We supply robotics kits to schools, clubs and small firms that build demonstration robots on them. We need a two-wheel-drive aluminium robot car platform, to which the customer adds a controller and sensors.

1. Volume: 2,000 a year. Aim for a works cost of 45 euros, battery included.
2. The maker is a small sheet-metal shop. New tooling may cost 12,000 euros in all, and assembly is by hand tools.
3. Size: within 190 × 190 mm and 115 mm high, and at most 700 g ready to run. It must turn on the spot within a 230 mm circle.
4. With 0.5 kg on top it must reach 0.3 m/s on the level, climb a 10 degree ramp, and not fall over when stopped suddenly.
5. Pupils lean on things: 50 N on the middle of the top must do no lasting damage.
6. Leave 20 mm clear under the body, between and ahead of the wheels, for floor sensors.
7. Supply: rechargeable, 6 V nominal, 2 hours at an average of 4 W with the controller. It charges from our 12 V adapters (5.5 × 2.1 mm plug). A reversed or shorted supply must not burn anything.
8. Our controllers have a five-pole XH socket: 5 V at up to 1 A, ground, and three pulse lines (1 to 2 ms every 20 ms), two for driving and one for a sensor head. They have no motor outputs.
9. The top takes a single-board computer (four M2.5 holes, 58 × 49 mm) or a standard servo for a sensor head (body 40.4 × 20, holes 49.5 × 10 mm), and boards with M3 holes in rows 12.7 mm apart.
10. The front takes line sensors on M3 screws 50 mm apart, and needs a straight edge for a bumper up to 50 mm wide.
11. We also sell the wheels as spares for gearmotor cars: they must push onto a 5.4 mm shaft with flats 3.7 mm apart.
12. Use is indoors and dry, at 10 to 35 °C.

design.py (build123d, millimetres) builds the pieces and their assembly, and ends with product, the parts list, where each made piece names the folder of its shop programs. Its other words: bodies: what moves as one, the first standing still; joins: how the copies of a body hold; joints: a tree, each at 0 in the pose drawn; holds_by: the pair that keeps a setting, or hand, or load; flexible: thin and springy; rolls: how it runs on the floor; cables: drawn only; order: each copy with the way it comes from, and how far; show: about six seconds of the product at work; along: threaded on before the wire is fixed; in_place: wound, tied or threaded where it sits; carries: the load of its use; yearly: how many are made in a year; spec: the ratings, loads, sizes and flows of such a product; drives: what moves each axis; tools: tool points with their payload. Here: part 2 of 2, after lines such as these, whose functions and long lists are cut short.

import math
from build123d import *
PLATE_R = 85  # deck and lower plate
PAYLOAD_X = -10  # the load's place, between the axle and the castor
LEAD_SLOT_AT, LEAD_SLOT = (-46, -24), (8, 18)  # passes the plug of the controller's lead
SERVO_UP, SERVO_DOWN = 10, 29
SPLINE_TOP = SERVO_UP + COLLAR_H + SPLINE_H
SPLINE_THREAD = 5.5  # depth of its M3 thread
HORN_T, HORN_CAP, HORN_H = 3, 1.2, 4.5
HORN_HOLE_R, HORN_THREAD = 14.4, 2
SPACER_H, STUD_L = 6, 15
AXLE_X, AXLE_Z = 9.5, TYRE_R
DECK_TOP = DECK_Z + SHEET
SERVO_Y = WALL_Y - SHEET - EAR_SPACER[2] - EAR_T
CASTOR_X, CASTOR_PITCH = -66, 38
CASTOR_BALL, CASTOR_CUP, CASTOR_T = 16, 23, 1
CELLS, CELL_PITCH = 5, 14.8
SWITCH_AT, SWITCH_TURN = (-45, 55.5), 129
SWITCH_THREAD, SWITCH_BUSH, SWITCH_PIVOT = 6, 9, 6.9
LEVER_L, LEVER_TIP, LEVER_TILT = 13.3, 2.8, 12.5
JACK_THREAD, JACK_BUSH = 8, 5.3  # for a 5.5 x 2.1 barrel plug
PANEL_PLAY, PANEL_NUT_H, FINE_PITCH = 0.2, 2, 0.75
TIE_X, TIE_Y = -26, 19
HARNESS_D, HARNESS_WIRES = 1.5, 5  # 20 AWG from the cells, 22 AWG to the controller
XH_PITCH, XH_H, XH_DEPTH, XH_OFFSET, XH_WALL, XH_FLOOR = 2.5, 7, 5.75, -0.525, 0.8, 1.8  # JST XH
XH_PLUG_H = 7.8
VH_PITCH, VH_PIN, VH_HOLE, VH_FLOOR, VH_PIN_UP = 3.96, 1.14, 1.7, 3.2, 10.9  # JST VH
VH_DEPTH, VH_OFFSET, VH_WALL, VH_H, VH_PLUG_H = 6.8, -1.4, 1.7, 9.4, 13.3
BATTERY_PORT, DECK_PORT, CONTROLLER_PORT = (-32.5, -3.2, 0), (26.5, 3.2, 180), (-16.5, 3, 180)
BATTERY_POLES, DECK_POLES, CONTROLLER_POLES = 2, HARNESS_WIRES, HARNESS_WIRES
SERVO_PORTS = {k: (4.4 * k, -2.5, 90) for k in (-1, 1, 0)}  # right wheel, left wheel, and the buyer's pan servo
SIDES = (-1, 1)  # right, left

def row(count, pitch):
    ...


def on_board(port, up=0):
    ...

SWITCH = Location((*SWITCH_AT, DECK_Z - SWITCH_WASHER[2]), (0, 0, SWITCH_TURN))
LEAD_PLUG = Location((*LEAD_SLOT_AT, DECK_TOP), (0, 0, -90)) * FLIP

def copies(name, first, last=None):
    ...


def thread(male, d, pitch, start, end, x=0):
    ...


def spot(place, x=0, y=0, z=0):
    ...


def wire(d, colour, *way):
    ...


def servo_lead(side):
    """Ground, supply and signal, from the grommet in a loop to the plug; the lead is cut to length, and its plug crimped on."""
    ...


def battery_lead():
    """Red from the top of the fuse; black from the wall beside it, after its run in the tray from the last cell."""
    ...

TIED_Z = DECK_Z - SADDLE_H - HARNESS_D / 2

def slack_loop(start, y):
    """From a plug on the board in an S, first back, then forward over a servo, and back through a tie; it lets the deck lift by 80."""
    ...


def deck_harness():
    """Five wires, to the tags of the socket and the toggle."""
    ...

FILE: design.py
def controller_lead():
    """Poles 1 to 5 of both plugs: 5 V, ground, and the right, pan and left pulse lines. Its free plug waits in the deck's slot, and the loop under it lets the buyer draw it 50 out."""
    plug, level, low = on_board(CONTROLLER_PORT, XH_FLOOR + XH_PLUG_H), on_board(CONTROLLER_PORT, VH_FLOOR + VH_PLUG_H), TIED_Z - 20
    return [wire(HARNESS_D, colour, (spot(plug, -pin), (0, 0, 1)), *slack_loop(spot(level, -pin), lane - TIE_Y),
                 ((TIE_X - 9, lane - TIE_Y, TIED_Z - 7), (0, 0, -1)), ((TIE_X - 9, 1.3 * lane - TIE_Y - 2, low), (0, 0, -1)),
                 ((TIE_X - 14.5, pin + LEAD_SLOT_AT[1] + 1, low - 5.5), (-1, -0.1, 0)), ((LEAD_SLOT_AT[0], pin + LEAD_SLOT_AT[1], low), (0, 0, 1)), (spot(LEAD_PLUG, -pin, 0, XH_PLUG_H), (0, 0, 1)))
            for pin, lane, colour in zip(row(CONTROLLER_POLES, XH_PITCH), row(CONTROLLER_POLES, HARNESS_D), ("green", "white", "orange", "black", "red"))]


def drive_steps(side, n):
    """One servo with its wheel; n is 1 on the right and 2 on the left. The servo goes in at the open front."""
    out, inward, first = [0, side, 0], [0, -side, 0], 4 * n - 3
    return [
        {"put": copies("Servo washer", first, first + 3), "from": out, "travel": 20},
        {"put": copies("Servo screw", first, first + 3), "from": out, "travel": 20},
        {"put": copies("Ear spacer", first, first + 3), "from": inward, "travel": 18},
        {"put": [f"Servo case-{n}", f"Servo output-{n}"], "path": [[0, -side * 24, 0], [100, 0, 0]]},
        {"put": copies("Ear nut", first, first + 3), "from": inward, "travel": 12},  # never turned: a 1 mm blade between case and flat holds each, while its screw is driven from outside to 0.5 N m
        {"put": [f"Servo horn-{n}"], "from": out, "travel": 20},
        {"put": [f"Horn washer-{n}"], "from": out, "travel": 20},
        {"put": [f"Horn screw-{n}"], "from": out, "travel": 20},
        {"group": f"wheel {n}", "steps": [{"put": [f"Hub-{n}"]}, {"put": [f"Tyre-{n}"], "from": inward, "travel": 20}]},  # wetted with soap, at any angle, up to the shoulder
        {"put": [f"@wheel {n}"], "from": out, "travel": 20},
        {"put": copies("Hub washer", 2 * n - 1, 2 * n), "from": out, "travel": 25},
        {"put": copies("Hub screw", 2 * n - 1, 2 * n), "from": out, "travel": 25},
    ]


SERVO = "hobby servo standard 45 g, turns on and on, ball bearing, 4.8 to 6 V, 1 A, 0.64 N m, 90 rpm"
CASTOR = "ball castor 16, two-hole flange 48 x 30, 20.5 high, steel ball, 10 kg"
TRAY = "battery holder 5 x AA, 58 x 76 x 16, leads, 6 V"
TOGGLE = "toggle switch M6, on-on, SPDT, 6 A 125 V"
INLET = "DC barrel socket, panel 5.5 x 2.1, M8 with front nut, 12 V 3 A"
ABOVE, BELOW = [0, 0, 1], [0, 0, -1]
ALONG_LEVER = Rot(0, 0, SWITCH_TURN) * Rot(0, LEVER_TILT, 0)
WHEELS = list(zip(SIDES, (1, 2), ("right wheel", "left wheel")))
SOCKETS = ["Battery socket-1", "Harness socket-1", "Controller socket-1", *copies("Servo header", 1, len(SERVO_PORTS))]
PLUGS = ["Battery plug-1", "Harness plug-1", "Controller plug-1", *copies("Servo plug", 1, 2)]
POWER_PORTS = [("Battery", BATTERY_POLES), ("Harness", DECK_POLES)]
CLINCHED = copies("Clinch nut", 1, 6) + copies("Castor stud", 1, 2) + copies("Board standoff", 1, 2)

product = {
    "name": "AS-2WD aluminium robot car platform",
    "yearly": 2000,
    "pieces": {
        "Chassis": {"folder": "chassis", "material": "aluminium 5052-H32", "finish": "matt anodised aluminium"},
        "Deck": {"folder": "deck", "material": "aluminium 5052-H32", "finish": "matt anodised aluminium"},
        "Hub": {"folder": "hub", "material": "ABS", "finish": "#f0c808 plastic"},
        "Tyre": {"folder": "tyre", "material": "rubber NR", "finish": "black rubber"},
        "Rail board": {"folder": "rail_board", "material": "FR4", "finish": "green plastic"},
        "Servo case": {"bought": SERVO, "material": "PA6-GF30", "finish": "black plastic", "grams": 42},
        "Servo output": {"bought": SERVO, "material": "brass", "finish": "brass", "grams": 2, "threads": thread(False, 3, 0.5, SPLINE_TOP, SPLINE_TOP - SPLINE_THREAD)},
        "Servo horn": {"bought": "aluminium servo horn, two arms, 25-tooth spline, holes tapped M2", "material": "aluminium", "finish": "black anodised aluminium", "grams": 2.3,
                       "threads": [hole for k in SIDES for hole in thread(False, HORN_THREAD, 0.4, 0, -HORN_T, k * HORN_HOLE_R)]},
        "Castor housing": {"bought": CASTOR, "material": "zinc steel", "finish": "zinc steel", "grams": 22},
        "Castor ball": {"bought": CASTOR, "material": "bearing steel", "finish": "chrome", "grams": 16.8},
        "Battery holder": {"bought": TRAY, "material": "PP", "finish": "black plastic", "grams": 17},
        "Holder contacts": {"bought": TRAY, "material": "spring steel, nickel plated", "finish": "nickel", "grams": 2.5, "flexible": True},
        "Battery cell": {"bought": "NiMH cell AA, 1.2 V 2 Ah", "material": "steel", "finish": "black plastic", "grams": 27},
        "Toggle switch": {"bought": TOGGLE, "material": "brass", "finish": "nickel", "grams": 2.1, "threads": thread(True, SWITCH_THREAD, FINE_PITCH, 0.5, SWITCH_BUSH)},
        "Toggle case": {"bought": TOGGLE, "material": "thermoset plastic", "finish": "blue plastic", "grams": 1.2},
        "Toggle terminals": {"bought": TOGGLE, "material": "brass", "finish": "tinned", "grams": 0.22},
        "Toggle lever": {"bought": TOGGLE, "material": "brass", "finish": "chrome", "grams": 0.8},
        "Switch nut": {"bought": "thin panel nut M6x0.75, hexagon 8, 2 thick, brass", "material": "brass", "finish": "nickel", "grams": 0.5, "threads": thread(False, SWITCH_THREAD, FINE_PITCH, 0, PANEL_NUT_H)},
        "Charging socket": {"bought": INLET, "material": "brass", "finish": "nickel", "grams": 3.5, "threads": thread(True, JACK_THREAD, FINE_PITCH, 0.5, JACK_BUSH)},
        "Charging terminals": {"bought": INLET, "material": "brass", "finish": "tinned", "grams": 0.15},
        "Socket nut": {"bought": "thin panel nut M8x0.75, hexagon 10, 2 thick, brass", "material": "brass", "finish": "nickel", "grams": 0.6, "threads": thread(False, JACK_THREAD, FINE_PITCH, 0, PANEL_NUT_H)},
        **{f"{name} socket": {"bought": f"JST VH socket B{poles}P-VH, {poles} pins, 10 A", "material": "nylon with tinned brass pins", "finish": "white plastic", "grams": 0.3 * poles} for name, poles in POWER_PORTS},
        **{f"{name} plug": {"bought": f"JST VH plug VHR-{poles}N, crimped, 10 A", "material": "nylon", "finish": "white plastic", "grams": 0.4 * poles} for name, poles in POWER_PORTS},
        "Controller socket": {"bought": f"JST XH socket B{CONTROLLER_POLES}B-XH-A, {CONTROLLER_POLES} pins, 3 A", "material": "nylon with tinned brass pins", "finish": "white plastic", "grams": 0.75},
        "Controller plug": {"bought": f"JST XH plug XHP-{CONTROLLER_POLES}, crimped, 3 A", "material": "nylon", "finish": "white plastic", "grams": 0.5},
        "Servo header": {"bought": "servo pin strip, 3 pins at 2.54, 3 A", "material": "nylon with gilt brass pins", "finish": "black plastic", "grams": 0.2},
        "Servo plug": {"bought": "JR servo plug, 3 poles, 3 A", "material": "nylon", "finish": "black plastic", "grams": 0.5},
        "Castor spacer": {"bought": "aluminium round spacer M3 x 6, plain, outside 6", "material": "aluminium", "finish": "plain aluminium", "grams": 0.33},
        **{name: {"bought": "ISO7045 M3x6", "finish": "nickel"} for name in ("Deck screw", "Horn screw", "Board screw")},
        "Servo screw": {"bought": "ISO7045 M4x14", "finish": "nickel"},
        "Servo washer": {"bought": "DIN137 M4", "finish": "nickel"},
        "Ear spacer": {"bought": "brass round spacer M4 x 3, plain, outside 7", "material": "brass", "finish": "nickel", "grams": 0.6},
        "Ear nut": {"bought": "ISO4032 M4", "finish": "nickel"},
        "Horn washer": {"bought": "spring lock washer M3, DIN 7980, square section, 3.1 x 5.6 x 1", "material": "zinc steel", "finish": "zinc steel", "grams": 0.1},
        "Hub screw": {"bought": "ISO7045 M2x5", "finish": "nickel"},
        "Hub washer": {"bought": "DIN137 M2"},
        "Switch washer": {"bought": "toothed lock washer M6, DIN 6797 J, 6.4 x 11 x 0.7", "material": "zinc steel", "finish": "zinc steel", "grams": 0.3},
        "Socket washer": {"bought": "toothed lock washer M8, DIN 6797 J, 8.4 x 15 x 0.8", "material": "zinc steel", "finish": "zinc steel", "grams": 0.65},
        "Tie base": {"bought": "self-adhesive cable tie base 12.5 x 12.5, nylon", "material": "PA6", "finish": "white plastic", "grams": 0.3},
        "Cable tie": {"bought": "cable tie 2.5 x 100, nylon, 80 N", "material": "PA6", "finish": "white plastic", "grams": 0.15, "flexible": True},
        "Holder screw": {"bought": "ISO10642 M3x6"},
        "Castor nut": {"bought": "ISO10511 M3"},
        "Skid spacer": {"bought": "aluminium round spacer M3 x 4, plain, outside 6", "material": "aluminium", "finish": "plain aluminium", "grams": 0.22},
        "Skid screw": {"bought": "ISO7045 M3x10", "finish": "nickel"},
        "Skid nut": {"bought": "ISO10511 M3"},
        "Fuse": {"bought": "resettable fuse 4 A, 16 V, radial leads, 9 x 13 x 3", "material": "thermoset plastic with tinned copper leads", "finish": "yellow plastic", "grams": 0.7},
        "Clinch nut": {"bought": "CLINCH M3"},
        "Castor stud": {"bought": f"STUD M3x{STUD_L}"},
        "Board standoff": {"bought": "STANDOFF M3x6"},
    },
    "bodies": {
        "frame": ["Chassis-1"],
        **{name: [f"{piece}-{n}" for piece in ("Servo output", "Servo horn", "Horn washer", "Horn screw", "Hub", "Tyre")]
           + copies("Hub washer", 2 * n - 1, 2 * n) + copies("Hub screw", 2 * n - 1, 2 * n) for _, n, name in WHEELS},
        "castor ball": ["Castor ball-1"],
        "toggle": ["Toggle lever-1"],
    },
    "joins": [
        *[[part, "Chassis-1", "press"] for part in CLINCHED],
        *[[socket, "Rail board-1", "solder"] for socket in SOCKETS],
        *[[plug, plug.replace("Servo plug", "Servo header").replace("plug", "socket"), "press"] for plug in PLUGS],  # pushed on by hand and held by their spring contacts
        *[[f"Battery cell-{n}", "Battery holder-1", "snap"] for n in range(1, CELLS + 1)],
        ["Fuse-1", "Holder contacts-1", "solder"],  # one lead to the plus contact's tag, the other to the red lead, each joint under a shrink sleeve
        *[[f"Tie base-{n}", "Deck-1", "glue"] for n in (1, 2)],  # by its own adhesive pad
        *[[f"Cable tie-{n}", f"Tie base-{n}", "tie"] for n in (1, 2)],  # closed by its ratchet
    ],
    "joints": [
        *[{"name": name, "type": "hinge", "on": "frame", "moves": name, "at": [AXLE_X, side * (SERVO_Y + SERVO_UP), AXLE_Z], "axis": [0, 1, 0]} for side, _, name in WHEELS],
        {"name": "castor", "type": "ball", "on": "frame", "moves": "castor ball", "at": [CASTOR_X, 0, CASTOR_BALL / 2], "axis": [0, 1, 0], "range": [-180, 180]},  # it rolls every way without end
        {"name": "power", "type": "hinge", "on": "frame", "moves": "toggle", "at": spot(SWITCH, z=SWITCH_PIVOT), "axis": spot(Rot(0, 0, SWITCH_TURN), y=-1), "range": [0, 2 * LEVER_TILT], "holds_by": ["Toggle lever-1", "Toggle switch-1"]},
    ],
    "drives": [{"joint": name, "by": [f"Servo case-{n}", f"Servo output-{n}"], "rated": 0.2, "peak": 0.6, "speed": 540, "brake": False} for _, n, name in WHEELS],  # peak: at stall on the 5 V rail (0.59 at 4.8 V, 0.64 at 6 V); rated: a third of it; speed: unloaded
    "rolls": {"along": [1, 0, 0], "wheels": [*[[name, f"Tyre-{n}"] for _, n, name in WHEELS], ["castor.turn", "Castor ball-1"]]},
    "tools": [{"on": "Deck-1", "at": [PAYLOAD_X, 0, DECK_TOP], "payload_kg": 0.5}],  # the buyer's controller and sensors; an estimate
    "carries": [{"on": ["Deck-1"], "newtons": 5}],
    # Battery rail: five NiMH cells, 6 V 2 Ah (7.1 V full, 5.5 V late; 0.5 ohm with contacts and harness) -> 4 A resettable fuse at the holder's plus contact -> J1 -> J2 -> the toggle's middle tag.
    #   Its run tag -> J2 -> reverse-polarity MOSFET -> both converters. Plugs 10 A, toggle 6 A; 3.8 A with three servos stalled and the controller at its most.
    # Servo rail: step-down converter U1, 5 V 4 A -> right servo J3, left servo J4, the buyer's pan servo J6; each 0.85 A at stall and 1.5 A as it reverses, through the H-bridge in its own case.
    #   On weak cells this rail gives way to the controller's for the moment of a start; the tyres slip at 0.3 A a servo. There are no brakes, encoders or fans.
    # Controller rail: step-up/down converter U2, 5 V 1.5 A from 3.5 V up -> diode -> J5 -> the lead to the deck, with ground and a pulse line for each servo.
    # The toggle is the stop: it cuts both rails, and that diode keeps a controller's own supply from the servos.
    # Charging, from a 12 V adapter: the socket's pin -> J2 -> diode and 30 ohms, 0.15 to 0.2 A -> J2 -> the toggle's other tag, so only while the servos are off.
    #   It returns through a second diode to the sleeve, which is on the frame: no current can flow from a cell through the frame back to the pack.
    "cables": [*servo_lead(-1), *servo_lead(1), *battery_lead(), *deck_harness(), *controller_lead()],
    "order": [
        {"put": ["Chassis-1"]},
        {"put": copies("Clinch nut", 1, 4), "from": BELOW, "travel": 5},
        {"put": copies("Clinch nut", 5, 6) + copies("Board standoff", 1, 2), "from": BELOW, "travel": 10},
        {"put": copies("Castor stud", 1, 2), "from": ABOVE, "travel": 15},
        {"put": copies("Castor spacer", 1, 2), "from": BELOW, "travel": 15},
        {"put": ["Castor housing-1", "Castor ball-1"], "from": BELOW, "travel": 15},
        {"put": copies("Castor nut", 1, 2), "from": BELOW, "travel": 20},
        {"put": copies("Skid spacer", 1, 2), "from": BELOW, "travel": 20},
        {"put": copies("Skid screw", 1, 2), "from": BELOW, "travel": 20},
        {"put": copies("Skid nut", 1, 2), "from": ABOVE, "travel": 15},
        *drive_steps(-1, 1),
        *drive_steps(1, 2),
        {"group": "board", "steps": [{"put": ["Rail board-1"]}, {"put": SOCKETS, "from": ABOVE, "travel": 10}]},
        {"put": ["@board"], "path": [[0, 0, 18], [-110, 0, 0]]},
        {"put": copies("Board screw", 1, 2), "from": ABOVE, "travel": 55},
        {"group": "holder", "steps": [{"put": ["Battery holder-1", "Holder contacts-1"]}, {"put": ["Fuse-1"], "from": [1, 0, 0], "travel": 10}]},
        {"put": ["@holder"], "path": [[0, 0, 5], [-60, 0, 0]]},  # after the board, as the fuse reaches over its edge
        {"put": copies("Holder screw", 1, 2), "from": ABOVE, "travel": 25},
        {"put": PLUGS, "from": ABOVE, "travel": 20},
        {"put": copies("Battery cell", 1, CELLS), "from": ABOVE, "travel": 25},
        {"group": "deck", "steps": [
            {"put": ["Deck-1"]},
            {"put": ["Switch washer-1", "Socket washer-1", *copies("Tie base", 1, 2)], "from": BELOW, "travel": 10},
            {"put": ["Toggle switch-1", "Toggle case-1", "Toggle terminals-1", "Toggle lever-1"], "path": [[0, 0, -SWITCH_BUSH], spot(ALONG_LEVER, z=-LEVER_L)]},
            {"put": ["Charging socket-1", "Charging terminals-1"], "from": BELOW, "travel": 10},
            {"put": ["Switch nut-1"], "path": [[0, 0, SWITCH_BUSH - 1], spot(ALONG_LEVER, z=LEVER_L)]},
            {"put": ["Socket nut-1"], "from": ABOVE, "travel": 10},
            {"put": ["Controller plug-2"], "from": BELOW, "travel": 10},
            {"put": copies("Cable tie", 1, 2), "in_place": "tied"},
        ]},
        {"put": ["@deck"], "from": ABOVE, "travel": 25},
        {"put": copies("Deck screw", 1, 4), "from": ABOVE, "travel": 15},
    ],
    "show": [
        {"move": {"power": 2 * LEVER_TILT}, "seconds": 0.6},
        {"move": {"roll": 260}, "seconds": 2.2},
        {"move": {"roll": 0}, "seconds": 2.2},
        {"move": {"power": 0}, "seconds": 0.6},
    ],
    "spec": {"grams": 620, "size": [2 * PLATE_R, 2 * PLATE_R, None], "volts": 6, "watts": 4, "run_hours": 2},  # watts and hours are estimates, with a controller on board
}
